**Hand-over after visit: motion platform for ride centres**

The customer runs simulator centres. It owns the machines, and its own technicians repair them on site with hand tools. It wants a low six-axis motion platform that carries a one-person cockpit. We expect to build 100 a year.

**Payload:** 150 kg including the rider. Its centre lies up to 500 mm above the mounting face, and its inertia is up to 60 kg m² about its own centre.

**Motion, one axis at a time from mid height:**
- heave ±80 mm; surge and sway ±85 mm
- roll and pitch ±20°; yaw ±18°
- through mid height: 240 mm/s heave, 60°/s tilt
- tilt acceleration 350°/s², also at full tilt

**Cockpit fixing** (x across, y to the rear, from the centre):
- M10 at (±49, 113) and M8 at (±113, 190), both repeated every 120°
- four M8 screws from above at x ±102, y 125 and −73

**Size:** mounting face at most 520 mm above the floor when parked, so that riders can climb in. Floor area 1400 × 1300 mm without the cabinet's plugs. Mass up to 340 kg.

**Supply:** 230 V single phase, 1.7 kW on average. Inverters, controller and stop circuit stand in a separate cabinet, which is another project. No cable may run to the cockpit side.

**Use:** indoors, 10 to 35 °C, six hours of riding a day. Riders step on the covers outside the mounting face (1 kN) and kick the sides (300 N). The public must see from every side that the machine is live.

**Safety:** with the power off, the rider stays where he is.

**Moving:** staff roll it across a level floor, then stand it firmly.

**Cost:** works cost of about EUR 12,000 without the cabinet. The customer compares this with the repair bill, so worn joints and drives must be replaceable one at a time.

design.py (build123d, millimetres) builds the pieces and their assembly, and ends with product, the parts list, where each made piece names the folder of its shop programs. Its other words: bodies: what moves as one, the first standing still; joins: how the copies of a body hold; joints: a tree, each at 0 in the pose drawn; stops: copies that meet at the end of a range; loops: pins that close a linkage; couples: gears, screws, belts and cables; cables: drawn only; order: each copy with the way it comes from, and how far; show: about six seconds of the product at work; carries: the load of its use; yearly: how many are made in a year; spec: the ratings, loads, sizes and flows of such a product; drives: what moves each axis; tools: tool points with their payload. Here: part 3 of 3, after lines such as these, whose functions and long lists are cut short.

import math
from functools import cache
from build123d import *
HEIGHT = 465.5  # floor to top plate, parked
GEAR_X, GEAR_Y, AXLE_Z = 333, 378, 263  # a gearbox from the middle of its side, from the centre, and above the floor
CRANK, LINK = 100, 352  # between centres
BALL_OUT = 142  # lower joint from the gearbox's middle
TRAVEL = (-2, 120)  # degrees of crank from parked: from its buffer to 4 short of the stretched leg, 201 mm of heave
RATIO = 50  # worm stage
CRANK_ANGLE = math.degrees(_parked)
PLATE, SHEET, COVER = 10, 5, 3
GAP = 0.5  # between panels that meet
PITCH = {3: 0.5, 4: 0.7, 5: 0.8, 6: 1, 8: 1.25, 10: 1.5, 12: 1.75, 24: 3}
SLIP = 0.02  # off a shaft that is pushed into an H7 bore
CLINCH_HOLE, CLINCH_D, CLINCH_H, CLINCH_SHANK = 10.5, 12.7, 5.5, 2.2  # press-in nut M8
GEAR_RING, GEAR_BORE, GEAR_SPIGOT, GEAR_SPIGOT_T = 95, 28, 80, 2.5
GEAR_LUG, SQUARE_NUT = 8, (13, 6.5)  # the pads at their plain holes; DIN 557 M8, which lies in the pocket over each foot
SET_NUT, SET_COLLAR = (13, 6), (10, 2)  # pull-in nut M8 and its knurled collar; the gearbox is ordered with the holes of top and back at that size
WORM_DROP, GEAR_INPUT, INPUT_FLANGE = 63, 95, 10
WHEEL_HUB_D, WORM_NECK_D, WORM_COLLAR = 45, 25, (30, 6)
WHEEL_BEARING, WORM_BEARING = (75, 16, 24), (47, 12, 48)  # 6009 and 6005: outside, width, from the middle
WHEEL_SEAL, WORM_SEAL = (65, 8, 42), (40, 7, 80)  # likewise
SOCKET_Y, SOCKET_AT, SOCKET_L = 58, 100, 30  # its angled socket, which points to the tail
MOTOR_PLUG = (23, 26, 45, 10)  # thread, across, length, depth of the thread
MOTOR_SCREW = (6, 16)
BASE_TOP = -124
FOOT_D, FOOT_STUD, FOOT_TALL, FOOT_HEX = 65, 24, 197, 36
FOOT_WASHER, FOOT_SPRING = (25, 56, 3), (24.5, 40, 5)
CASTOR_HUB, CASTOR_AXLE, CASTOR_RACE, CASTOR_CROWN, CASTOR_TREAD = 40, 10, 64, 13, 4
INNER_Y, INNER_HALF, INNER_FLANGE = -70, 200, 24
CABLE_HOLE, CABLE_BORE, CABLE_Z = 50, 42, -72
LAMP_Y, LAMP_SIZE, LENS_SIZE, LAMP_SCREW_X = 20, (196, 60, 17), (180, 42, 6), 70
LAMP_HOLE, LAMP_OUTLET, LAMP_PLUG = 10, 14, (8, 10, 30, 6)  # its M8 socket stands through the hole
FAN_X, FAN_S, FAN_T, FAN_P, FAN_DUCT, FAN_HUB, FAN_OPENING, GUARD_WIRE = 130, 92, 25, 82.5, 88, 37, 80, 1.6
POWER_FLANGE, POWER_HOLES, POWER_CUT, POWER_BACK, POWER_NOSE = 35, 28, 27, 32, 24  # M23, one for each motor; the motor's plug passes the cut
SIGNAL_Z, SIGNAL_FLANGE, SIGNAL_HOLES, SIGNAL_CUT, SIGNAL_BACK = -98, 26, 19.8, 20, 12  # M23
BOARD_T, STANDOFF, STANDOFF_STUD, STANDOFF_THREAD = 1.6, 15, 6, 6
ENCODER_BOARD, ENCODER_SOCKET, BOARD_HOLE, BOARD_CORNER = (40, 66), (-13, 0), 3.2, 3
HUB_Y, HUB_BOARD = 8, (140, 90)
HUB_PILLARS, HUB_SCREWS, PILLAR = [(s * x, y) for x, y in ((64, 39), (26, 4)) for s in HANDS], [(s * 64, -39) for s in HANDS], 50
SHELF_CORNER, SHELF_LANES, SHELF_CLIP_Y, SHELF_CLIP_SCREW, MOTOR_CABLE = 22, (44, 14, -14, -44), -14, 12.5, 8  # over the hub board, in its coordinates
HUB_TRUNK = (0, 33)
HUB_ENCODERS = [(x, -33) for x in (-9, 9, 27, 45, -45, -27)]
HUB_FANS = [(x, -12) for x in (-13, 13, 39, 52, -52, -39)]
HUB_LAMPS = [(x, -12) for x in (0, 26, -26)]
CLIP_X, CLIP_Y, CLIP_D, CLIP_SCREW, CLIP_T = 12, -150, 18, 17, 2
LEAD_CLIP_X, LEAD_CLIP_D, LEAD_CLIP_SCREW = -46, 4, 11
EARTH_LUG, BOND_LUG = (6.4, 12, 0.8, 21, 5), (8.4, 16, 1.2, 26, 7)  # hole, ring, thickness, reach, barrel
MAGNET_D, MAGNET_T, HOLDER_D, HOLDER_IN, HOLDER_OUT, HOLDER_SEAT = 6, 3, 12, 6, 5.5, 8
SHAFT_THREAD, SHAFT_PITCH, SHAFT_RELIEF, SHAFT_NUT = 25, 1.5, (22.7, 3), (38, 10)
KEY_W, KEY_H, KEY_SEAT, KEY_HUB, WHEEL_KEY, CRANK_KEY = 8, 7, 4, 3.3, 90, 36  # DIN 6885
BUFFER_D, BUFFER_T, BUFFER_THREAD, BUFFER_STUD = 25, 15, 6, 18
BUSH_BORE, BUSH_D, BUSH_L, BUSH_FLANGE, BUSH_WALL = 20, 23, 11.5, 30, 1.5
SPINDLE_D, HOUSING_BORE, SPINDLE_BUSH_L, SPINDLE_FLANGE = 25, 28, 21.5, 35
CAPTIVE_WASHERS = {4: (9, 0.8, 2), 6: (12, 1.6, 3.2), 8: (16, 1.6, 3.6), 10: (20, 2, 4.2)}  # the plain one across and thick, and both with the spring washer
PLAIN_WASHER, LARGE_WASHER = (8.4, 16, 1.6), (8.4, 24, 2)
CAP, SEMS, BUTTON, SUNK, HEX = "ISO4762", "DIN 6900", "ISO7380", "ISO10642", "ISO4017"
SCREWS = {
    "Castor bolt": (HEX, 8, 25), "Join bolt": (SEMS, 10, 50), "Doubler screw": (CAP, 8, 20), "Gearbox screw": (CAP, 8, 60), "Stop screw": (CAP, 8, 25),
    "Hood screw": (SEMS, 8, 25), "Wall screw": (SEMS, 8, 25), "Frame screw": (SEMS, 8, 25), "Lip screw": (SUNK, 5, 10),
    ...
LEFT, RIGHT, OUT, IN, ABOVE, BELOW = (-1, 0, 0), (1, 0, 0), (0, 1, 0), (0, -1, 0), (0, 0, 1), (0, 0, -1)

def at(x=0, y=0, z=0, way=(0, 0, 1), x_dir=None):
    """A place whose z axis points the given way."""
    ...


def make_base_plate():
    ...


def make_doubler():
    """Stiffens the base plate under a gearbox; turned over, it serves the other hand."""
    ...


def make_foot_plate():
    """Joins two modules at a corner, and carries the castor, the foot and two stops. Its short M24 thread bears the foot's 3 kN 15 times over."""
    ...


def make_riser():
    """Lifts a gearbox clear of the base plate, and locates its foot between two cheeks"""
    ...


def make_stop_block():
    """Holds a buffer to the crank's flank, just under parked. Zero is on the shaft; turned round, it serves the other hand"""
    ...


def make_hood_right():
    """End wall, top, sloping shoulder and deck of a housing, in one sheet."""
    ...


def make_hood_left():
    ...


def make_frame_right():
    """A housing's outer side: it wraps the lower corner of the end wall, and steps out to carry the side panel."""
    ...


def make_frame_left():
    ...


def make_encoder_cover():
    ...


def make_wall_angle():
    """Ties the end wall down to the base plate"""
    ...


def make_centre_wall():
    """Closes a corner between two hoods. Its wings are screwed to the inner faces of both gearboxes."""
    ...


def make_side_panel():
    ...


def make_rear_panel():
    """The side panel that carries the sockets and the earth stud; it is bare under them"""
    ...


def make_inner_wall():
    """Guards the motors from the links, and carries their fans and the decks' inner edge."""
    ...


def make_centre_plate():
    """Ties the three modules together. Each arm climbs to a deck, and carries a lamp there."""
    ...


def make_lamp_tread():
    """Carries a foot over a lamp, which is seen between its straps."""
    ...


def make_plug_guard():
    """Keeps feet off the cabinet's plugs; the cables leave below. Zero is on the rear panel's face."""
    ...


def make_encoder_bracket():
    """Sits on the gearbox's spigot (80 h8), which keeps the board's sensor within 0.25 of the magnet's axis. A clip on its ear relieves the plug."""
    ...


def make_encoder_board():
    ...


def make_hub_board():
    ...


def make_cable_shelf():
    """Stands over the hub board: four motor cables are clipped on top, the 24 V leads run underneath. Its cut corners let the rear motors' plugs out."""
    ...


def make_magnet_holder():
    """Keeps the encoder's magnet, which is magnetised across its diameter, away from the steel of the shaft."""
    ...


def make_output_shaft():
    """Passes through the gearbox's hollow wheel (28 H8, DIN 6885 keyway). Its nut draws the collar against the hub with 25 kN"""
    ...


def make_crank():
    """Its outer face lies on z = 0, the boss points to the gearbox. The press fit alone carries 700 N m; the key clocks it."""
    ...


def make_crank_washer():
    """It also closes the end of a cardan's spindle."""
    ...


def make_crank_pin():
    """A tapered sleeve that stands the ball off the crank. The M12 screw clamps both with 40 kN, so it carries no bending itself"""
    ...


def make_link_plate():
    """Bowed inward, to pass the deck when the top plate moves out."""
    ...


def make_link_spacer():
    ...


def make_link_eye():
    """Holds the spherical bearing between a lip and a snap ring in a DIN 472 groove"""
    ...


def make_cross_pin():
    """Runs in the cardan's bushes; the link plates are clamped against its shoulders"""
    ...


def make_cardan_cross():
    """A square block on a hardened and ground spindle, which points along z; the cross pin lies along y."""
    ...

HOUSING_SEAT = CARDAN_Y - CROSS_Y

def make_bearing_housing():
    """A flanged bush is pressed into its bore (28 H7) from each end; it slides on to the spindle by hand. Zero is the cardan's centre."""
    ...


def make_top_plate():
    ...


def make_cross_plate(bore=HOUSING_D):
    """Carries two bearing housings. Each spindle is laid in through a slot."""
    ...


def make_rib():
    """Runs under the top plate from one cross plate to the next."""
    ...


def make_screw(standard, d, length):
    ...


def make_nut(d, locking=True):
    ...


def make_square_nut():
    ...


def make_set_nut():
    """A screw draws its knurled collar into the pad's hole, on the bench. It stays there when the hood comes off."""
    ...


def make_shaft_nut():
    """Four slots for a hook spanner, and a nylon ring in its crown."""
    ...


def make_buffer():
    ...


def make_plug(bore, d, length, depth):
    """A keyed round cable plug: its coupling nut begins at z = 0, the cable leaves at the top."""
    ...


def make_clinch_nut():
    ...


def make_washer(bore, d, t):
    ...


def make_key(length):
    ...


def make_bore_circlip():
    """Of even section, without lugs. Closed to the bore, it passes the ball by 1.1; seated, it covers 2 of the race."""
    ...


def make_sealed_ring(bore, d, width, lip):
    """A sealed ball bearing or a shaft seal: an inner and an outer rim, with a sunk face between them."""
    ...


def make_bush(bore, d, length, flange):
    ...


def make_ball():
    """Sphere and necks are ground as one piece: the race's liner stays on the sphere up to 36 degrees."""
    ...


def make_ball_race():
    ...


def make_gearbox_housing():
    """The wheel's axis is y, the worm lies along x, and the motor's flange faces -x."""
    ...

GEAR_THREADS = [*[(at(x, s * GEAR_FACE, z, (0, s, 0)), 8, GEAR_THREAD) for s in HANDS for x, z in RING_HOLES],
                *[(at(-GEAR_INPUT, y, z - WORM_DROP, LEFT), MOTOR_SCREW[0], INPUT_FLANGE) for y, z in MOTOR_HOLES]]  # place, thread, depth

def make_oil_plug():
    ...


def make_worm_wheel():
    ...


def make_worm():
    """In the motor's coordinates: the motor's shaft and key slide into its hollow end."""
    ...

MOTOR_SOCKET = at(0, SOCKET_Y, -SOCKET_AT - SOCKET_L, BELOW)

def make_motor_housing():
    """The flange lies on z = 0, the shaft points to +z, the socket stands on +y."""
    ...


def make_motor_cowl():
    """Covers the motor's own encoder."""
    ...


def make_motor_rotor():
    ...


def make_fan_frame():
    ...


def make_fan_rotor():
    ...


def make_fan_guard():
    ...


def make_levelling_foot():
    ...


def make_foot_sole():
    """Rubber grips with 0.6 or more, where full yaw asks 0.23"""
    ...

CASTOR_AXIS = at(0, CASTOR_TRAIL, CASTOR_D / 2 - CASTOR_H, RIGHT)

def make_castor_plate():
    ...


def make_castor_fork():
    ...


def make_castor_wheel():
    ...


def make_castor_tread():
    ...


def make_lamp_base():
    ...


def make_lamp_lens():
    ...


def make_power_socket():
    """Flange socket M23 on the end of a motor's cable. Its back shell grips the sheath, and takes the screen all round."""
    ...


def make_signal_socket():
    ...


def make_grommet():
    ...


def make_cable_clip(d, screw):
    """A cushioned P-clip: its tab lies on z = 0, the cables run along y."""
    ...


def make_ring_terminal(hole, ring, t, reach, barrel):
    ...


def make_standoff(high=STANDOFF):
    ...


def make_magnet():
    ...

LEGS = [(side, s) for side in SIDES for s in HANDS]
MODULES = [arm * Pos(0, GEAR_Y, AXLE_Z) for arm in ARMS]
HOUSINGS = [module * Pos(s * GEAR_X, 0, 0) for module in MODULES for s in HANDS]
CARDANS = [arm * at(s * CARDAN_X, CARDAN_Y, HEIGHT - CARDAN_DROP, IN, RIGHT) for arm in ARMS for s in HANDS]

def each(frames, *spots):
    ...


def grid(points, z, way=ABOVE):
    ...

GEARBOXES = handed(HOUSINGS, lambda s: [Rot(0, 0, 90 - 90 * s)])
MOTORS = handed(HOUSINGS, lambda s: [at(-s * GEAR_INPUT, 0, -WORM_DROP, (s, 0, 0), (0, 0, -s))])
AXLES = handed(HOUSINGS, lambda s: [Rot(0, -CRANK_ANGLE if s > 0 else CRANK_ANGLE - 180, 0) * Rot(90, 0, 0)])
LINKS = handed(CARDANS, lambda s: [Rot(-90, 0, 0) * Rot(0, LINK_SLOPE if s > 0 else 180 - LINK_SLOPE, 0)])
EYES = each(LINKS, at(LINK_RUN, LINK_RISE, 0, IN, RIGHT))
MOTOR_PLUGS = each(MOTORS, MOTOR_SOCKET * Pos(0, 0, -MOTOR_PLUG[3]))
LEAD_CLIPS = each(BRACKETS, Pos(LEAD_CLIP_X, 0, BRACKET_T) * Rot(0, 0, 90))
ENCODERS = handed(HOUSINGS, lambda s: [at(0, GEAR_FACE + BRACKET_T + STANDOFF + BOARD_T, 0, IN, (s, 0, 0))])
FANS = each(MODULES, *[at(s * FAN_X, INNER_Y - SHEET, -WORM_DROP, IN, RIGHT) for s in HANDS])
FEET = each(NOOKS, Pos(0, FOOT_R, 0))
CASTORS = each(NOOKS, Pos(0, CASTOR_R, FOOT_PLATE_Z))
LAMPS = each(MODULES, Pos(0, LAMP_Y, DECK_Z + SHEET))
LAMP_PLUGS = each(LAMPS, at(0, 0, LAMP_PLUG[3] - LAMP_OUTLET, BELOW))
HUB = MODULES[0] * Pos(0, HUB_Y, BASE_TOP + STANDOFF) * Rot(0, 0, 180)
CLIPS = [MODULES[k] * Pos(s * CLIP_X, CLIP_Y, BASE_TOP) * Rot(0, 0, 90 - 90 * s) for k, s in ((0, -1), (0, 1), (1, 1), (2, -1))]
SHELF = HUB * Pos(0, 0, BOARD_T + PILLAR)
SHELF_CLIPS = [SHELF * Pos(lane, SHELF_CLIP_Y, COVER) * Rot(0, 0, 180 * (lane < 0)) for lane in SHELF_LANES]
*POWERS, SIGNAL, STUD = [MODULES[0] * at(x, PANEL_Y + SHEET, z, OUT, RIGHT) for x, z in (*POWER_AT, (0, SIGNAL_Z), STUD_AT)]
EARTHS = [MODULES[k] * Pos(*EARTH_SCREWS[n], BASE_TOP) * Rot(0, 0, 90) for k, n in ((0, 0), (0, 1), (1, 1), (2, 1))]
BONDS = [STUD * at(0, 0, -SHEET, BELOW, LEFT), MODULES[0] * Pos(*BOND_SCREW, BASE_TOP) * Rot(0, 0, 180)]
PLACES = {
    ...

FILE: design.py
    "Hub screw": each([HUB], *grid(HUB_SCREWS, BOARD_T)),
    "Shelf pillar": each([HUB], *grid(HUB_PILLARS, BOARD_T)),
    "Cable shelf": [SHELF],
    "Shelf screw": each([SHELF], *grid(HUB_PILLARS, COVER)),
    "Shelf clip": SHELF_CLIPS,
    "Shelf clip screw": each(SHELF_CLIPS, Pos(SHELF_CLIP_SCREW, 0, CLIP_T)),
    "Cable clip": CLIPS,
    "Clip screw": each(CLIPS, Pos(CLIP_SCREW, 0, CLIP_T)),
}


def placed(name, part=None):
    """The copies of a piece; screws come from their table."""
    part = part or make_screw(*SCREWS[name])
    return [place * part for place in PLACES[name]]


if __name__ == "__main__":
    assembly = Compound(children=[
        *placed("Foot plate", make_foot_plate()),  # Foot plate
        *placed("Levelling foot", make_levelling_foot()),  # Levelling foot
        *placed("Foot sole", make_foot_sole()),  # Foot sole
        *placed("Foot washer", make_washer(*FOOT_WASHER)),  # Foot washer
        *placed("Foot lock washer", make_washer(*FOOT_SPRING)),  # Foot lock washer
        *placed("Foot nut", make_nut(FOOT_STUD)),  # Foot nut
        *placed("Castor plate", make_castor_plate()),  # Castor plate
        *placed("Castor fork", make_castor_fork()),  # Castor fork
        *placed("Castor wheel", make_castor_wheel()),  # Castor wheel
        *placed("Castor tread", make_castor_tread()),  # Castor tread
        *placed("Castor bolt"),  # Castor bolt
        *placed("Castor nut", make_nut(8)),  # Castor nut
        *placed("Stop block", make_stop_block()),  # Stop block
        *placed("Stop screw"),  # Stop screw
        *placed("Buffer", make_buffer()),  # Buffer
        *placed("Base plate", make_base_plate()),  # Base plate
        *placed("Doubler", make_doubler()),  # Doubler
        *placed("Doubler screw"),  # Doubler screw
        *placed("Join bolt"),  # Join bolt
        *placed("Join nut", make_nut(10)),  # Join nut
        *placed("Riser", make_riser()),  # Riser
        *placed("Gearbox screw"),  # Gearbox screw
        *placed("Gearbox nut", make_square_nut()),  # Gearbox nut
        *placed("Gearbox housing", make_gearbox_housing()),  # Gearbox housing
        *placed("Oil plug", make_oil_plug()),  # Oil plug
        *placed("Worm wheel", make_worm_wheel()),  # Worm wheel
        *placed("Wheel bearing", make_sealed_ring(WHEEL_HUB_D + SLIP, *WHEEL_BEARING[:2], 8)),  # Wheel bearing
        *placed("Wheel seal", make_sealed_ring(WHEEL_HUB_D + SLIP, *WHEEL_SEAL[:2], 4)),  # Wheel seal
        *placed("Worm", make_worm()),  # Worm
        *placed("Worm bearing", make_sealed_ring(WORM_NECK_D + SLIP, *WORM_BEARING[:2], 6)),  # Worm bearing
        *placed("Worm seal", make_sealed_ring(WORM_NECK_D + SLIP, *WORM_SEAL[:2], 4)),  # Worm seal
        *placed("Motor housing", make_motor_housing()),  # Motor housing
        *placed("Motor cowl", make_motor_cowl()),  # Motor cowl
        *placed("Motor rotor", make_motor_rotor()),  # Motor rotor
        *placed("Motor bolt", make_screw(CAP, *MOTOR_SCREW)),  # Motor bolt
        *placed("Motor plug", make_plug(*MOTOR_PLUG)),  # Motor plug
        *placed("Output shaft", make_output_shaft()),  # Output shaft
        *placed("Wheel key", make_key(WHEEL_KEY)),  # Wheel key
        *placed("Crank key", make_key(CRANK_KEY)),  # Crank key
        *placed("Shaft nut", make_shaft_nut()),  # Shaft nut
        *placed("Magnet holder", make_magnet_holder()),  # Magnet holder
        *placed("Magnet", make_magnet()),  # Magnet
        *placed("Encoder bracket", make_encoder_bracket()),  # Encoder bracket
        *placed("Bracket screw"),  # Bracket screw
        *placed("Encoder standoff", make_standoff()),  # Encoder standoff
        *placed("Encoder board", make_encoder_board()),  # Encoder board
        *placed("Encoder screw"),  # Encoder screw
        *placed("Lead clip", make_cable_clip(LEAD_CLIP_D, LEAD_CLIP_SCREW)),  # Lead clip
        *placed("Lead clip screw"),  # Lead clip screw

        *placed("Crank", make_crank()),  # Crank
        *placed("Crank washer", make_crank_washer()),  # Crank washer
        *placed("Crank screw"),  # Crank screw
        *placed("Crank pin", make_crank_pin()),  # Crank pin
        *placed("Ball", make_ball()),  # Ball
        *placed("Cap screw"),  # Cap screw
        *placed("Ball race", make_ball_race()),  # Ball race
        *placed("Link eye", make_link_eye()),  # Link eye
        *placed("Eye circlip", make_bore_circlip()),  # Eye circlip
        *placed("Link plate", make_link_plate()),  # Link plate
        *placed("Link spacer", make_link_spacer()),  # Link spacer
        *placed("Link bolt"),  # Link bolt
        *placed("Link nut", make_nut(8)),  # Link nut
        *placed("Cross pin", make_cross_pin()),  # Cross pin
        *placed("Cross pin washer", make_washer(*LARGE_WASHER)),  # Cross pin washer
        *placed("Cross pin screw"),  # Cross pin screw
        *placed("Cardan cross", make_cardan_cross()),  # Cardan cross
        *placed("Cardan bush", make_bush(BUSH_BORE, BUSH_D, BUSH_L, BUSH_FLANGE)),  # Cardan bush
        *placed("Grease screw"),  # Grease screw
        *placed("Spindle washer", make_crank_washer()),  # Spindle washer
        *placed("Spindle screw"),  # Spindle screw
        *placed("Spindle bush", make_bush(SPINDLE_D, HOUSING_BORE, SPINDLE_BUSH_L, SPINDLE_FLANGE)),  # Spindle bush
        *placed("Bearing housing", make_bearing_housing()),  # Bearing housing
        *placed("Housing screw"),  # Housing screw
        *placed("Top plate", make_top_plate()),  # Top plate
        *placed("Cross plate", make_cross_plate()),  # Cross plate
        *placed("Rib", make_rib()),  # Rib
        *placed("Wall angle", make_wall_angle()),  # Wall angle
        *placed("Angle screw"),  # Angle screw
        *placed("Inner wall", make_inner_wall()),  # Inner wall
        *placed("Inner wall nut", make_clinch_nut()),  # Inner wall nut
        *placed("Inner wall screw"),  # Inner wall screw
        *placed("Grommet", make_grommet()),  # Grommet
        *placed("Fan frame", make_fan_frame()),  # Fan frame
        *placed("Fan rotor", make_fan_rotor()),  # Fan rotor
        *placed("Fan guard", make_fan_guard()),  # Fan guard
        *placed("Fan screw"),  # Fan screw
        *placed("Centre wall", make_centre_wall()),  # Centre wall
        *placed("Wing screw"),  # Wing screw
        *placed("Frame right", make_frame_right()),  # Frame right
        *placed("Frame left", make_frame_left()),  # Frame left
        *placed("Frame screw"),  # Frame screw
        *placed("Frame nut", make_set_nut()),  # Frame nut
        *placed("Tie screw"),  # Tie screw
        *placed("Rear panel", make_rear_panel()),  # Rear panel
        *placed("Side panel", make_side_panel()),  # Side panel
        *placed("Panel nut", make_clinch_nut()),  # Panel nut
        *placed("Panel screw"),  # Panel screw
        *placed("Power socket", make_power_socket()),  # Power socket
        *placed("Power socket screw"),  # Power socket screw
        *placed("Signal socket", make_signal_socket()),  # Signal socket
        *placed("Signal socket screw"),  # Signal socket screw
        *placed("Earth terminal", make_ring_terminal(*EARTH_LUG)),  # Earth terminal
        *placed("Earth screw"),  # Earth screw
        *placed("Bonding lug", make_ring_terminal(*BOND_LUG)),  # Bonding lug
        *placed("Earth stud"),  # Earth stud
        *placed("Bonding screw"),  # Bonding screw
        *placed("Stud nut", make_nut(8, locking=False)),  # Stud nut
        *placed("Stud washer", make_washer(*PLAIN_WASHER)),  # Stud washer
        *placed("Hood right", make_hood_right()),  # Hood right
        *placed("Hood left", make_hood_left()),  # Hood left
        *placed("Hood screw"),  # Hood screw
        *placed("Hood nut", make_set_nut()),  # Hood nut
        *placed("Wall screw"),  # Wall screw
        *placed("Wall nut", make_set_nut()),  # Wall nut
        *placed("Lip screw"),  # Lip screw
        *placed("Deck screw"),  # Deck screw
        *placed("Encoder cover", make_encoder_cover()),  # Encoder cover
        *placed("Cover screw"),  # Cover screw
        *placed("Centre plate", make_centre_plate()),  # Centre plate
        *placed("Lamp tread", make_lamp_tread()),  # Lamp tread
        *placed("Centre plate screw"),  # Centre plate screw
        *placed("Plug guard", make_plug_guard()),  # Plug guard
        *placed("Guard screw"),  # Guard screw
        *placed("Lamp base", make_lamp_base()),  # Lamp base
        *placed("Lamp lens", make_lamp_lens()),  # Lamp lens
        *placed("Lamp screw"),  # Lamp screw
        *placed("Lamp plug", make_plug(*LAMP_PLUG)),  # Lamp plug
        *placed("Hub standoff", make_standoff()),  # Hub standoff
        *placed("Hub board", make_hub_board()),  # Hub board
        *placed("Hub screw"),  # Hub screw
        *placed("Shelf pillar", make_standoff(PILLAR)),  # Shelf pillar
        *placed("Cable shelf", make_cable_shelf()),  # Cable shelf
        *placed("Shelf screw"),  # Shelf screw
        *placed("Shelf clip", make_cable_clip(MOTOR_CABLE, SHELF_CLIP_SCREW)),  # Shelf clip
        *placed("Shelf clip screw"),  # Shelf clip screw
        *placed("Cable clip", make_cable_clip(CLIP_D, CLIP_SCREW)),  # Cable clip
        *placed("Clip screw"),  # Clip screw
    ])


# ================================================================ product
def point(frame, *xyz):
    return [round(c, 3) for c in (frame * Pos(*xyz)).position]


def heading(frame, *xyz):
    return [round(c, 5) for c in ((frame * Pos(*xyz)).position - frame.position).normalized()]


def copies(names, i=0, shares=1):
    """The copies that belong to leg i of six, or to side i of three, or all of them."""
    return [f"{name}-{k + 1}" for name in names.split(", ") for n in [len(PLACES[name]) // shares] for k in range(i * n, (i + 1) * n)]


def made(names, material, finish):
    return {name: {"folder": name.lower().replace(" ", "_"), "material": material, "finish": finish} for name in names.split(", ")}


def bought(title, material, finish, grams, *threads):
    return {"bought": title, "material": material, "finish": finish, "grams": grams, **({"threads": list(threads)} if threads else {})}


def thread(d, place, length, male=False, pitch=None):
    return {"male": male, "d": d, "pitch": pitch or PITCH[d], "from": point(place, 0, 0, 0), "to": point(place, 0, 0, -length)}


def plug_thread(plug, mouth=None):
    """The fine thread in a plug's coupling nut, or on the socket that ends at mouth."""
    d, *_, depth = plug
    return thread(d, mouth or Pos(0, 0, depth), depth, bool(mouth), 1)


def screw_entry(standard, d, length):
    if standard != SEMS:
        return {"bought": f"{standard} M{d}x{length}", "finish": BRIGHT}
    grams = round(make_screw(standard, d, length).volume * 0.00785, 1)
    return bought(f"socket cap screw with captive spring and plain washers {SEMS} M{d} x {length}, 10.9", "zinc steel", BRIGHT, grams, thread(d, Pos(), length - CAPTIVE_WASHERS[d][2], True))


POWDER, BLACK, BRIGHT = "#2a2c2e paint", "blackened steel", "zinc steel"
GEARMOTOR = (f"worm gearmotor: self-locking gearbox size 063, {RATIO}:1, module 2, hollow shaft {GEAR_BORE}, 135 N m continuous, 250 repeated peak, 400 emergency, "
             "with AC servo motor, flange 80, 1 kW, 2500 rpm, 4 N m, 230 V 4.4 A, thermal switch, one-cable absolute encoder")
FOOT = "machine levelling foot M24 x 170, steel pad 65 with a bonded rubber sole"
BUSH = "mild steel strip with sintered bronze and PTFE lining"
FAN = "cooling fan 92 x 25, 24 V 2.9 W, 87 m3/h"
CASTOR = "swivel castor, top plate 100 x 85, 80 x 30 polyurethane, 150 kg"
SPHERICAL = "high-misalignment spherical plain bearing 12 x 42 x 34, one-piece necked ball, 35 degrees, PTFE lined"
LAMP = "LED warning light bar, red, 24 V 3 W, with two M5 brass inserts and an M8 socket"
CLINCH = bought("self-clinching nut M8 for a 10.5 hole, hardened", "zinc steel", BRIGHT, 4, thread(8, Pos(0, 0, CLINCH_H), CLINCH_H + CLINCH_SHANK))
POST = bought("brass board spacer M3 x 15 + 6, male-female", "brass", "brass", 3.3, thread(3, Pos(), STANDOFF_STUD, True), thread(3, Pos(0, 0, STANDOFF), STANDOFF_THREAD))
PAD_NUT = bought("pull-in press nut M8, hexagon 13, knurled collar for a 10 hole, class 8", "zinc steel", BRIGHT, 5, thread(8, Pos(0, 0, SET_NUT[1]), SET_NUT[1] + SET_COLLAR[1]))

PIECES = {
    **made("Foot plate, Stop block, Base plate, Doubler, Riser, Hood right, Hood left, Frame right, Frame left, Encoder cover, Wall angle, Centre wall, Side panel, Rear panel, "
           "Inner wall, Centre plate, Lamp tread, Plug guard, Cable shelf, Encoder bracket, Link plate, Top plate, Cross plate, Rib", "mild steel S235", POWDER),
    **made("Crank, Crank washer, Link spacer, Link eye, Cardan cross, Bearing housing", "steel C45", BLACK),
    "Spindle washer": {"folder": "crank_washer", "material": "steel C45", "finish": BLACK},
    **made("Output shaft, Crank pin", "alloy steel 42CrMo4", BLACK),  # from quenched and tempered bar
    **made("Cross pin", "alloy steel 42CrMo4", "ground steel"),
    **made("Magnet holder", "aluminium 6061-T6", "aluminium"),
    **made("Encoder board, Hub board", "FR4", "green"),
    **{name: screw_entry(*size) for name, size in SCREWS.items()},
    "Levelling foot": bought(FOOT, "zinc steel", BRIGHT, 1330, thread(FOOT_STUD, Pos(0, 0, FOOT_TALL - 9), 140, True)),
    "Foot sole": bought(FOOT, "rubber NBR", "black rubber", 6),
    "Foot washer": bought("washer M24, 25 x 56 x 3", "zinc steel", BRIGHT, 46),
    "Foot lock washer": bought("spring washer DIN 127 B 24", "spring steel", BRIGHT, 26),
    "Foot nut": {"bought": "ISO4032 M24", "finish": BRIGHT},
    "Castor plate": bought(CASTOR, "zinc steel", BRIGHT, 295),
    "Castor fork": bought(CASTOR, "zinc steel", BRIGHT, 256),
    "Castor wheel": bought(CASTOR, "PA6", "#d8d8d4 plastic", 85),
    "Castor tread": bought(CASTOR, "polyurethane", "#c0281e plastic", 33),
    "Castor nut": {"bought": "ISO7040 M8", "finish": BRIGHT},
    "Link nut": {"bought": "ISO7040 M8", "finish": BRIGHT},
    "Join nut": {"bought": "ISO7040 M10", "finish": BRIGHT},
    "Gearbox nut": bought("square nut DIN 557 M8, class 8", "zinc steel", BRIGHT, 6, thread(8, Pos(0, 0, SQUARE_NUT[1]), SQUARE_NUT[1])),
    **dict.fromkeys(("Hood nut", "Wall nut", "Frame nut"), PAD_NUT),
    "Buffer": bought("stop buffer 25 x 15, polyurethane 90 Shore A, on a steel plate with stud M6 x 18, 3 kN", "polyurethane", "black rubber", 20,
                     thread(BUFFER_THREAD, Pos(), BUFFER_STUD, True)),
    "Gearbox housing": bought(GEARMOTOR, "aluminium", "#23282f paint", 3200, *[thread(d, place, depth) for place, d, depth in GEAR_THREADS]),
    "Oil plug": bought(GEARMOTOR, "steel", BLACK, 20),
    "Worm wheel": bought(GEARMOTOR, "cast iron, with a rim of phosphor bronze", "bronze", 1700),
    "Wheel bearing": bought(GEARMOTOR, "bearing steel", "steel", 245),
    "Wheel seal": bought(GEARMOTOR, "NBR on steel", "black rubber", 22),
    "Worm": bought(GEARMOTOR, "case-hardened steel", "steel", 620),
    "Worm bearing": bought(GEARMOTOR, "bearing steel", "steel", 80),
    "Worm seal": bought(GEARMOTOR, "NBR on steel", "black rubber", 9),
    "Motor housing": bought(GEARMOTOR, "aluminium", "#1b3a5e paint", 2400, plug_thread(MOTOR_PLUG, MOTOR_SOCKET)),
    "Motor cowl": bought(GEARMOTOR, "aluminium", "#1b3a5e paint", 160),
    "Motor rotor": bought(GEARMOTOR, "steel C45", "steel", 1360),
    "Motor bolt": bought(GEARMOTOR, "zinc steel", BRIGHT, 6, thread(MOTOR_SCREW[0], Pos(), MOTOR_SCREW[1], True)),
    "Motor plug": bought("keyed cable plug M23 with screen and cable clamp, 3 poles and earth, 20 A 630 V, and a screened pair", "zinc", "nickel", 90, plug_thread(MOTOR_PLUG)),
    "Wheel key": bought(f"parallel key DIN6885 A 8 x 7 x {WHEEL_KEY}, steel C45", "steel C45", "bright steel", 39),
    "Crank key": bought(f"parallel key DIN6885 A 8 x 7 x {CRANK_KEY}, steel C45", "steel C45", "bright steel", 15),
    "Shaft nut": bought("self-locking slotted shaft nut M25 x 1.5, 38 x 10", "zinc steel", BRIGHT, 42, thread(SHAFT_THREAD, Pos(0, 0, SHAFT_NUT[1]), SHAFT_NUT[1], pitch=SHAFT_PITCH)),
    "Magnet": bought(f"sensor magnet, disc {MAGNET_D} x {MAGNET_T}, NdFeB N35H, diametrically magnetised", "neodymium", "nickel", 0.6),
    "Encoder standoff": POST,
    "Hub standoff": POST,
    "Shelf pillar": bought(f"steel spacer M3 x {PILLAR} + 6, male-female", "zinc steel", BRIGHT, 10, thread(3, Pos(), STANDOFF_STUD, True), thread(3, Pos(0, 0, PILLAR), STANDOFF_THREAD)),
    "Inner wall nut": CLINCH,
    "Panel nut": CLINCH,
    "Cross pin washer": bought("large or penny washer ISO7093 M8, 24 x 2, blackened", "mild steel", BLACK, 6.2),
    "Ball": bought(SPHERICAL, "bearing steel", "chrome", 155),
    "Ball race": bought(SPHERICAL, "bearing steel", "steel", 45),
    "Eye circlip": {**bought("constant-section snap ring without lugs, 1.7 x 3.25, for a 42 bore with DIN 472 groove 44.5 x 1.85", "spring steel", "blackened spring steel", 5.2), "flexible": True},
    "Cardan bush": bought("flanged composite bush 20 x 23 x 11.5, flange 30", BUSH, "tin-plated steel", 12),
    "Spindle bush": bought("flanged composite bush 25 x 28 x 21.5, flange 35", BUSH, "tin-plated steel", 24),
    "Grommet": bought("rubber grommet for a 50 mm hole, 50 x 42, 5 mm panel", "rubber", "black rubber", 7),
    "Fan frame": bought(FAN, "pbt, glass-filled", "black plastic", 50),
    "Fan rotor": bought(FAN, "pbt, glass-filled, on a steel ring magnet", "dark grey plastic", 34),
    "Fan guard": bought("wire finger guard for 92 mm fans", "steel wire", "chrome", 24),
    "Power socket": bought("power inlet socket M23, flange 35, keyed, with screen and cable clamp, 3 poles and earth, 20 A 630 V, and a screened pair", "zinc", "nickel", 110),
    "Signal socket": bought("panel socket M23, 17 poles, 7 A 150 V", "brass", "nickel", 60),
    "Earth terminal": bought("ring lug M6 for 2.5 mm2", "copper", "tin", 1.3),
    "Bonding lug": bought("ring lug M8 for 10 mm2", "copper", "tin", 4),
    "Stud nut": {"bought": "ISO4032 M8", "finish": BRIGHT},
    "Stud washer": {"bought": "ISO7089 M8", "finish": BRIGHT},
    "Lamp base": bought(LAMP, "ABS", "chrome", 130, *[thread(5, at(x, 0, 0, BELOW), 10) for x in (LAMP_SCREW_X, -LAMP_SCREW_X)],
                        plug_thread(LAMP_PLUG, at(0, 0, -LAMP_OUTLET, BELOW))),
    "Lamp plug": bought("keyed cable plug M8, 3 poles, 3 A 60 V", "TPU", "black plastic", 5, plug_thread(LAMP_PLUG)),
    "Lamp lens": bought(LAMP, "PC", "#d81e14 plastic", 45),
    "Lead clip": bought("cushioned P-clip 4 mm for M5, DIN 3016", "zinc steel", "black rubber", 4),
    "Shelf clip": bought("cushioned P-clip 8 mm for M5, DIN 3016", "zinc steel", "black rubber", 6),
    "Cable clip": bought("cushioned P-clip 18 mm for M5, DIN 3016", "zinc steel", "black rubber", 9),
}
PIECES["Cross pin screw"]["finish"] = BLACK

# ---------------------------------------------------------------- bodies and joints
BODIES = {"base": copies("Base plate"),
          "top": copies("Top plate, Cross plate, Rib, Bearing housing, Housing screw, Spindle bush")}
JOINS = [["Top plate-1", name, "weld"] for name in copies("Cross plate, Rib")]  # MAG fillets, in a jig that holds the six seats
JOINS += [[f"Rib-{i + 1}", f"Cross plate-{k % 3 + 1}", "weld"] for i in range(3) for k in (i, i + 1)]
JOINS += [[f"{a}-{n}", f"{b}-{n}", "glue"] for a, b in (("Lamp lens", "Lamp base"), ("Foot sole", "Levelling foot")) for n in (1, 2, 3)]  # bonded as sold
for k, panel in enumerate(copies("Rear panel, Side panel")):  # they hold by the sheet that flows into their undercut, not by interference
    JOINS += [[nut, panel, "press"] for nut in copies("Panel nut", k, 3)] + [[nut, f"Inner wall-{k + 1}", "press"] for nut in copies("Inner wall nut", k, 3)]
JOINTS, LOOPS, COUPLES, DRIVES, END_STOPS = [], [], [], [], []
# The rated motions, alone and combined, need 27 degrees at the ball, -22 to 31 at the pin and 43 at the spindle. Ball and pin are free wherever the cranks stand.
# Past 52 degrees at a spindle a link meets the top plate: the controller stops short of that, and trips if a crank's two encoders disagree
BALL_RANGE, PIN_RANGE, SPINDLE_RANGE = [-34, 34], [-35, 37], [-52, 52]


def hinge(name, on, moves, frame, z=0, way=ABOVE, **more):
    JOINTS.append({"name": name, "type": "hinge", "on": on, "moves": moves, "at": point(frame, 0, 0, z), "axis": heading(frame, *way), **more})


for i, (_, s) in enumerate(LEGS):
    n = i + 1
    crank, link, cross, rotor, fan = (f"{body} {n}" for body in ("crank", "link", "cross", "rotor", "fan"))
    BODIES[crank] = copies("Crank, Worm wheel, Output shaft, Wheel key, Crank key, Shaft nut, Magnet holder, Magnet, Crank washer, Crank screw, Crank pin, Ball, Cap screw", i, 6)
    BODIES[link] = copies("Link plate, Link spacer, Link bolt, Link nut, Link eye, Ball race, Eye circlip, Cross pin, Cross pin washer, Cross pin screw", i, 6)
    BODIES[cross] = copies("Cardan cross, Cardan bush, Grease screw, Spindle washer, Spindle screw", i, 6)
    BODIES[rotor] = copies("Motor rotor, Worm", i, 6)
    BODIES[fan] = copies("Fan rotor", i, 6)
    JOINS += [[f"Magnet holder-{n}", f"Output shaft-{n}", "glue"], [f"Magnet-{n}", f"Magnet holder-{n}", "glue"], [f"Ball race-{n}", f"Link eye-{n}", "press"]]
    JOINS += [[name, f"Crank-{n}", "press"] for name in copies("Output shaft, Crank pin", i, 6)]
    JOINS += [[name, f"Gearbox housing-{n}", "press"] for name in copies("Hood nut, Wall nut, Frame nut", i, 6)]
    JOINS += [[name, f"Cardan cross-{n}", "press"] for name in copies("Cardan bush", i, 6)]
    JOINS += [[name, f"Bearing housing-{n}", "press"] for name in copies("Spindle bush", i, 6)]
    hinge(crank, "base", crank, AXLES[i], 0, (0, 0, -s), range=list(TRAVEL))
    END_STOPS.append({"joint": crank, "at": TRAVEL[0], "between": [f"Crank-{n}", f"Buffer-{n}"]})
    hinge(rotor, "base", rotor, MOTORS[i])
    hinge(fan, "base", fan, FANS[i], FAN_T / 2)
    ball = {"type": "ball", "at": point(EYES[i], 0, 0, 0), "axis": heading(EYES[i], *BELOW)}
    if i == 0:  # the first leg carries the top plate, the other five close on their cranks
        JOINTS.append({"name": f"ball {n}", "on": crank, "moves": link, **ball, "range": {"tilt": BALL_RANGE, "lean": BALL_RANGE, "turn": [-150, 150]}})
        hinge(f"pin {n}", link, cross, LINKS[i], way=BELOW, range=PIN_RANGE)
        hinge(f"spindle {n}", cross, "top", CARDANS[i], HOUSING_SEAT, range=SPINDLE_RANGE)
    else:
        hinge(f"spindle {n}", "top", cross, CARDANS[i], HOUSING_SEAT, range=SPINDLE_RANGE)
        hinge(f"pin {n}", cross, link, LINKS[i], range=PIN_RANGE)
        LOOPS.append({"between": [crank, link], **ball})
    COUPLES.append({"follows": rotor, "drive": crank, "ratio": RATIO, "between": [f"Worm-{n}", f"Worm wheel-{n}"], "unit": True})
    # 150 kg, 500 mm up, asks 105 N m at full tilt, and 190 for a moment with 420 degrees/s2 on top. Rocking from end to end at that rate asks 87 r.m.s.: a service factor of 1.55.
    # 190 N m is 70 MPa at the roots of the wheel's teeth; the bronze bears 92 for good, which is 250 N m. 69 degrees a second of pitch asks 149 of the crank; 1500 rpm gives 180.
    # The worm's efficiency is 66% running and 36% from rest. Its friction angle is 7.7 degrees at rest, so it holds, and 2.3 at speed, so it doesn't lock under a moving load.
    # Running, 4 N m gives 132. From rest, the 12 N m peak less 0.3 for the rotor's inertia gives 210; the inverter's limit falls with speed to 6.4 N m, which keeps it at 210.
    DRIVES.append({"joint": crank, "by": [f"Motor housing-{n}", f"Motor rotor-{n}"], "rated": 130, "peak": 210, "speed": 180, "brake": False})

for i, castor in enumerate(CASTORS):
    fork, wheel = f"castor fork {i + 1}", f"castor wheel {i + 1}"
    BODIES[fork], BODIES[wheel] = copies("Castor fork", i, 3), copies("Castor wheel, Castor tread", i, 3)
    hinge(fork, "base", fork, castor, -CASTOR_CROWN)
    hinge(wheel, fork, wheel, castor * CASTOR_AXIS)


# ---------------------------------------------------------------- cables
def cable(d, finish, *stations):
    """stations: (frame, point, direction)"""
    return {"d": d, "finish": finish, "through": [["base", point(frame, *where), heading(frame, *way)] for frame, where, way in stations]}


def across(k, x, z):
    """From the rear base plate's tongue to that of module k, through a clip on each."""
    side, level = (-1) ** k, BASE_TOP + CLIP_T + CLIP_D / 2 + z
    return [(MODULES[0], (side * CLIP_X - x, CLIP_Y, level), IN), (MODULES[k], (x - side * CLIP_X, CLIP_Y, level), OUT)]


def from_hub(k, socket, x, z):
    """From a socket of the hub board, under the shelf and past its pillars, through the rear grommet, and on to module k."""
    lane = -socket[0] * (1 if abs(socket[0]) > 30 else 0.5)
    start = [(HUB, (*socket, BOARD_T), ABOVE), (MODULES[0], (lane, 0, CABLE_Z - 8), IN), (MODULES[0], (lane / 4, INNER_Y, CABLE_Z - 8 + z), IN)]
    return start + across(k, x, z) if k else start


def from_lug(place, lug, way):
    *_, reach, barrel = lug
    return place, (-reach, 0, barrel / 2), way


CABLES, GREEN_YELLOW = [], "#9bb52b rubber"
for i, (_, s) in enumerate(LEGS):
    k, module = i // 2, MODULES[i // 2]
    if k == 0:  # 140 mm from the socket's clamp to the plug's
        motor = [(module, (-10 * s, SOCKET_Y - 3, -70 + 5 * s), (s, 0, 0))]
        encoder = [(HUB, (*HUB_ENCODERS[i], BOARD_T), ABOVE), (module, (35 * s, 66, -88), (s, 0.6, 0)), (module, (130 * s, 82, -80), (s, 0, 0.4))]
    else:
        lane, clip = -SHELF_LANES[i - 2], SHELF_CLIPS[i - 2]
        motor = [(clip, (0, 0, CLIP_T + MOTOR_CABLE / 2), (0, -math.copysign(1, lane), 0)), (SHELF, (-0.75 * lane, HUB_BOARD[1] / 2 - 12, COVER + 5), (lane / 110, 1, 0)),
                 (MODULES[0], (0.3 * lane, INNER_Y, CABLE_Z + 15 - abs(lane) / 8), (0, -1, -0.4)),
                 *across(k, 4 * s, -2), (module, (6 * s, INNER_Y, CABLE_Z - 6), OUT), (module, (14 * s, 5, -WORM_DROP - 3), OUT)]
        encoder = [*from_hub(k, HUB_ENCODERS[i], 4 * s, 5), (module, (7 * s, INNER_Y, CABLE_Z + 12), OUT), (module, (14 * s, 40, -25), (0, 1, 0.3)), (module, (60 * s, 80, -6), (s, 0, 0))]
    CABLES.append(cable(MOTOR_CABLE, "orange rubber", (POWERS[i], (0, 0, -POWER_BACK), BELOW), *motor, (MOTOR_PLUGS[i], (0, 0, MOTOR_PLUG[2]), BELOW)))
    CABLES.append(cable(4, "grey rubber", *encoder, (module, (s * (GEAR_X - 110), 76, -6), (s, 0, 0)),
                        (LEAD_CLIPS[i], (0, -3, CLIP_T + LEAD_CLIP_D / 2), IN), (ENCODERS[i], (-ENCODER_BOARD[0] / 2, 0, BOARD_T + 2), RIGHT)))
    CABLES.append(cable(2.5, "black rubber", *from_hub(k, HUB_FANS[i], 7 * s, 2), (module, (40 * s, INNER_Y - 30, -WORM_DROP), (s, 0.4, 0)),
                        (module, (s * (FAN_X - FAN_S / 2), INNER_Y - SHEET - 6, -WORM_DROP), (s, 0, 0))))
for k, module in enumerate(MODULES):  # each lamp's lead has slack, so that it is plugged before the centre plate is down
    if k == 0:
        route = [(HUB, (*HUB_LAMPS[k], BOARD_T), ABOVE), (module, (15, -12, -86), (1, -1, 0)), (module, (48, -52, -58), ABOVE), (module, (28, -8, -38), (-1, 1, 0))]
    else:
        route = [*from_hub(k, HUB_LAMPS[k], 0, 6), (module, (0, INNER_Y, CABLE_Z + 16), OUT), (module, (55, 5, -50), OUT), (module, (28, 32, -58), LEFT)]
    CABLES.append(cable(3, "black rubber", *route, (LAMP_PLUGS[k], (0, 0, LAMP_PLUG[2]), BELOW)))
CABLES.append(cable(8, "grey rubber", (SIGNAL, (0, 0, -SIGNAL_BACK), BELOW), (MODULES[0], (0, SOCKET_Y, -90), (0, -1, 0.3)), (MODULES[0], (0, 8, CABLE_Z + 2), IN),
                    (HUB, (*HUB_TRUNK, BOARD_T), BELOW)))
CABLES.append(cable(6, GREEN_YELLOW, from_lug(BONDS[0], BOND_LUG, LEFT), (MODULES[0], (160, 88, -105), (0, -1, -0.3)),  # a loop, so that the stud is fitted with the panel off
                    (MODULES[0], (138, 66, -111), LEFT), from_lug(BONDS[1], BOND_LUG, RIGHT)))
for k in (1, 2):  # on the base plate, under the hub board
    floor = BASE_TOP + 3
    CABLES.append(cable(3.5, GREEN_YELLOW, from_lug(EARTHS[k - 1], EARTH_LUG, LEFT), (MODULES[0], ((-38, -8)[k - 1], -34, floor), IN),
                        (MODULES[0], (6 * (-1) ** k, INNER_Y + 3, CABLE_Z - 15), IN), *across(k, 0, -6.5), (MODULES[k], (0, INNER_Y + 3, CABLE_Z - 14), OUT),
                        (MODULES[k], (-10, -10, floor), OUT), from_lug(EARTHS[k + 1], EARTH_LUG, RIGHT)))


# ---------------------------------------------------------------- order of assembly
def put(names, travel, way=ABOVE, i=0, shares=1):
    """Steps for pieces that come from the given way of their own: copies that come alike share a step."""
    steps = {}
    for name in copies(names, i, shares):
        piece, k = name.rsplit("-", 1)
        steps.setdefault(tuple(heading(PLACES[piece][int(k) - 1], *way)), []).append(name)
    return [{"put": batch, "from": list(direction), "travel": travel} for direction, batch in steps.items()]


def screw_in(names, i=0, shares=1):
    return [step for name in names.split(", ") for step in put(name, SCREWS[name][2] + 2, ABOVE, i, shares)]


def unit(names, frame, travel, way=ABOVE, i=0, shares=1):
    """The parts of one bought unit."""
    return [{"put": copies(names, i, shares), "from": heading(frame, *way), "travel": travel}]


def group(name, steps, frame, travel, way=ABOVE):
    """Built aside, then brought in."""
    return [{"group": name, "steps": steps}, {"put": [f"@{name}"], "from": heading(frame, *way), "travel": travel}]


def draw_in(names, i):
    """Each nut enters its pocket from the open side of the bare gearbox, and is drawn into its hole."""
    steps = []
    for name in copies(names, i, 6):
        piece, k = name.rsplit("-", 1)
        turn = Rot(*PLACES[piece][int(k) - 1].orientation)
        steps.append({"put": [name], "path": [point(turn, 0, 0, SET_COLLAR[1] + GAP), point(turn, 25, 0, 0)]})
    return steps


def drive_steps(i):
    leg = {"i": i, "shares": 6}
    gearmotor = ("Gearbox housing, Oil plug, Worm wheel, Wheel bearing, Wheel seal, Worm, Worm bearing, Worm seal, "
                 "Motor housing, Motor cowl, Motor rotor, Motor bolt")
    crank = put("Crank", 10, **leg) + put("Crank pin", 10, **leg)
    shaft = (put("Output shaft", 10, **leg) + put("Wheel key, Crank key", 10, **leg) + group(f"arm {i + 1}", crank, AXLES[i], 50)
             + put("Crank washer", 10, **leg) + screw_in("Crank screw", **leg) + put("Magnet holder", 10, BELOW, **leg) + put("Magnet", 5, BELOW, **leg))
    return (unit(gearmotor, GEARBOXES[i], 10, **leg) + draw_in("Hood nut, Wall nut, Frame nut", i) + put("Gearbox nut", 20, RIGHT, **leg)
            + group(f"shaft {i + 1}", shaft, AXLES[i], 135) + put("Shaft nut", 20, **leg)
            + put("Encoder bracket", 20, **leg) + screw_in("Bracket screw", **leg) + put("Encoder standoff", 10, **leg)
            + put("Encoder board", 10, BELOW, **leg) + screw_in("Encoder screw", **leg) + put("Lead clip", 10, **leg) + screw_in("Lead clip screw", **leg))


def module_steps(k):
    side = {"i": k, "shares": 3}
    steps = put("Base plate", 10, **side) + [{"put": copies("Doubler", k, 3), "from": list(BELOW), "travel": 20}] + screw_in("Doubler screw", **side) + put("Riser", 20, **side)
    for i in (2 * k, 2 * k + 1):
        steps += group(f"drive {i + 1}", drive_steps(i), MODULES[k], 160) + screw_in("Gearbox screw", i, 6)
    steps += put("Wall angle", 60, **side) + screw_in("Angle screw", **side)
    steps += group(f"wall {k + 1}", put("Inner wall", 10, **side) + put("Inner wall nut", 10, **side), MODULES[k], 60, IN) + screw_in("Inner wall screw", **side) + put("Grommet", 20, **side)
    for i in (2 * k, 2 * k + 1):
        steps += unit("Fan frame, Fan rotor", FANS[i], 40, i=i, shares=6)
    return steps + put("Fan guard", 10, **side) + screw_in("Fan screw", **side)


def foot_steps(k):
    corner, stops = {"i": k, "shares": 3}, []
    for i in (2 * k + 1, (2 * k + 2) % 6):
        stops += put("Stop block", 20, OUT, i, 6) + screw_in("Stop screw", i, 6) + put("Buffer", BUFFER_STUD + 2, ABOVE, i, 6)
    return (put("Foot plate", 10, **corner) + unit("Castor plate, Castor fork, Castor wheel, Castor tread", CASTORS[k], 20, BELOW, **corner) + screw_in("Castor bolt", **corner)
            + put("Castor nut", 15, **corner) + stops + unit("Levelling foot, Foot sole", FEET[k], 100, BELOW, **corner)
            + put("Foot washer", 90, **corner) + put("Foot lock washer", 90, **corner) + put("Foot nut", 90, **corner))


def link_steps(i):
    leg = {"i": i, "shares": 6}
    lower, upper = ({"put": [name], "from": heading(LINKS[i], *ABOVE), "travel": 20} for name in copies("Link plate", i, 6))
    eye = put("Link eye", 10, **leg) + unit("Ball race, Ball", EYES[i], 30, **leg) + put("Eye circlip", 15, **leg)
    cardan = put("Cardan cross", 10, **leg) + put("Cardan bush", 15, **leg) + put("Cross pin", 65, **leg) + screw_in("Grease screw", **leg)
    return ([lower] + group(f"cardan {i + 1}", cardan, LINKS[i], 20) + put("Link spacer", 20, **leg) + group(f"eye {i + 1}", eye, LINKS[i], 20) + [upper]
            + screw_in("Link bolt", **leg) + put("Link nut", 16, **leg) + put("Cross pin washer", 10, **leg) + screw_in("Cross pin screw", **leg))


def upper_steps():
    """On the bench, with the top plate face down: each leg is laid into its slot, and its housing is slid on and screwed fast."""
    steps = put("Top plate", 10) + put("Cross plate", 20, IN) + put("Rib", 70, BELOW)
    for i, cardan in enumerate(CARDANS):
        leg = {"i": i, "shares": 6}
        steps += group(f"leg {i + 1}", link_steps(i), FLOOR, 90, BELOW)
        steps += group(f"cartridge {i + 1}", put("Bearing housing", 10, **leg) + put("Spindle bush", 25, **leg), cardan, 65)
        steps += put("Housing screw", 50, **leg) + put("Spindle washer", 10, **leg) + screw_in("Spindle screw", **leg)
    return steps


FLOOR = Pos()
ORDER = group("module 1", module_steps(0), FLOOR, 10)
for k, next_module in ((0, 1), (1, 2), (2, None)):
    ORDER += group(f"foot {k + 1}", foot_steps(k), FLOOR, 110, BELOW)
    if next_module:
        ORDER += group(f"module {next_module + 1}", module_steps(next_module), FLOOR, 260)
ORDER += screw_in("Join bolt") + put("Join nut", 16) + put("Earth terminal", 10) + screw_in("Earth screw") + put("Bonding lug", 10, i=1, shares=2) + screw_in("Bonding screw")
ORDER += put("Hub standoff", 10) + put("Hub board", 10) + screw_in("Hub screw") + put("Centre wall", 220) + put("Wing screw", 80)
ORDER += put("Frame right, Frame left", 110, OUT) + screw_in("Frame screw, Tie screw")
STUD_STEPS = (put("Bonding lug", 10, shares=2) + screw_in("Earth stud") + put("Stud nut", 25, shares=2)
              + put("Stud washer", 20, shares=2) + put("Stud washer", 20, i=1, shares=2) + put("Stud nut", 20, i=1, shares=2))
for k, panel in enumerate(copies("Rear panel, Side panel")):
    ORDER += group(f"panel {k + 1}", [{"put": [panel]}] + put("Panel nut", 10, i=k, shares=3) + STUD_STEPS * (k == 0), MODULES[k], 50, OUT)
ORDER += screw_in("Panel screw") + put("Power socket, Signal socket", POWER_BACK + 5) + screw_in("Power socket screw, Signal socket screw")
ORDER += put("Shelf pillar", 10) + put("Cable shelf", 10) + screw_in("Shelf screw")  # once the hub board's leads are plugged
ORDER += put("Motor plug", 15) + put("Shelf clip, Cable clip", 10) + screw_in("Shelf clip screw, Clip screw")  # the harness is laid while all three bays are open from above
ORDER += put("Hood right, Hood left", 220) + screw_in("Hood screw, Wall screw, Lip screw, Deck screw")

ORDER += [{"put": [name], "from": heading(housing, *OUT), "travel": 10} for name, housing in zip(copies("Encoder cover"), HOUSINGS)] + screw_in("Cover screw")
CENTRE_STEPS = put("Centre plate", 10) + [step for k in range(3) for step in unit("Lamp base, Lamp lens", LAMPS[k], 20, i=k, shares=3)]
ORDER += group("centre", CENTRE_STEPS + screw_in("Lamp screw") + put("Lamp plug", 10), FLOOR, 150) + put("Lamp tread", 50) + screw_in("Centre plate screw")
ORDER += group("top frame", upper_steps(), FLOOR, 260) + screw_in("Cap screw")  # it hangs on the hoist, and one leg after the other is swung to its crank
ORDER += put("Plug guard", 40, OUT) + screw_in("Guard screw")  # on site, once the cabinet's plugs are in


# ---------------------------------------------------------------- a short ride
NEUTRAL = 93.6  # above parked


def ride(seconds, heave=0, surge=0, sway=0, roll=0, pitch=0, yaw=0):
    """The six crank angles that bring the top plate to a pose, measured from neutral and about the middle of its face."""
    centre = Pos(0, 0, HEIGHT)
    pose = Pos(sway, surge, NEUTRAL + heave) * centre * Rot(pitch, roll, yaw) * centre.inverse()
    move = {}
    for i, (_, s) in enumerate(LEGS):
        x, y, z = (HOUSINGS[i].inverse() * pose * CARDANS[i]).position
        span = math.hypot(x, z)
        angle = math.atan2(z, s * x) + math.acos((span**2 + CRANK**2 - LINK**2 + (y + BALL_OUT) ** 2) / (2 * span * CRANK))
        move[f"crank {i + 1}"] = round(CRANK_ANGLE - math.degrees(angle), 1)
    return {"move": move, "seconds": seconds}


product = {
    "name": "Six-axis low-profile motion platform, 150 kg",
    "yearly": 100,
    "pieces": PIECES,
    "bodies": BODIES,
    "joins": JOINS,
    "joints": JOINTS,
    "stops": END_STOPS,
    "loops": LOOPS,
    "couples": COUPLES,
    "drives": DRIVES,
    "tools": [{"on": "Top plate-1", "at": [0, 0, HEIGHT], "payload_kg": 150}],
    "carries": [{"on": ["Top plate-1"], "newtons": 1500}],
    # The servo inverters, the controller and the stop circuit stand in cabinets of their own, with the mains' breaker and fuses
    # 3 x 230 V, 4.4 A rated and 13.2 A peak: one inverter to each motor, by a power socket of its own (20 A a pole) and a screened orange cable, 4 x 1 + (2 x 0.25) mm2.
    # That cable's screened pair returns the motor's encoder, which also reports its thermal switch. The controller checks each motor's encoder against its crank's.
    # Socket and plug each grip the cable's sheath, take its screen all round, and have an earth contact and a screened chamber for the pair.
    # Earth: each motor by its own core and contact. The frame by a fixed 10 mm2 lead from the cabinet to the rear panel's stud, and on to the rear base plate,
    # which is the earth bar: 2.5 mm2 from there to each other base plate. Every lead has its own lug and screw, on bare metal.
    # 24 V, 2 A: from the cabinet by the signal socket and the grey trunk to the hub board; there one fuse for six fans (0.12 A each), one for three lamps (0.13 A each).
    # 5 V, 0.5 A: from the hub board's converter to the six crank encoders, whose RS-422 pairs return by the grey leads, the hub and the trunk.
    # The safety relay drops the inverters' contactors 0.5 s after the button, whatever the controller does.
    # Still missing in the cabinet: a loss of mains must start the same ramp, which takes 120 J of the 190 that the inverters' linked DC buses have to store, with the 24 V buffered for 1 s.
    # Missing too: the windings must never be shorted, so rest contacts have to put 3 x 22 ohms on each motor, 1.9 N m at 1500 rpm. That would stop a failed inverter's crank in 0.35 s with 180 N m at most.
    # There are no brakes: at rest the worms hold.
    "cables": CABLES,
    "order": ORDER,
    "show": [ride(0.6), ride(0.8, heave=105.3), ride(1, pitch=23.8), ride(0.8, roll=24.5), ride(0.8, yaw=21.8), ride(0.7, surge=109.6), ride(0.7, sway=-96.8), ride(0.8, heave=-NEUTRAL)],
    "spec": {"size": [1273, 1232, HEIGHT], "grams": 285000, "volts": 230, "watts": 1700,
             "loads": [{"on": "Top plate-1", "newtons": 1720, "way": list(BELOW), "at": [0, 200, HEIGHT]}]},  # the payload at 1.17 g, as far out as full tilt brings it
}
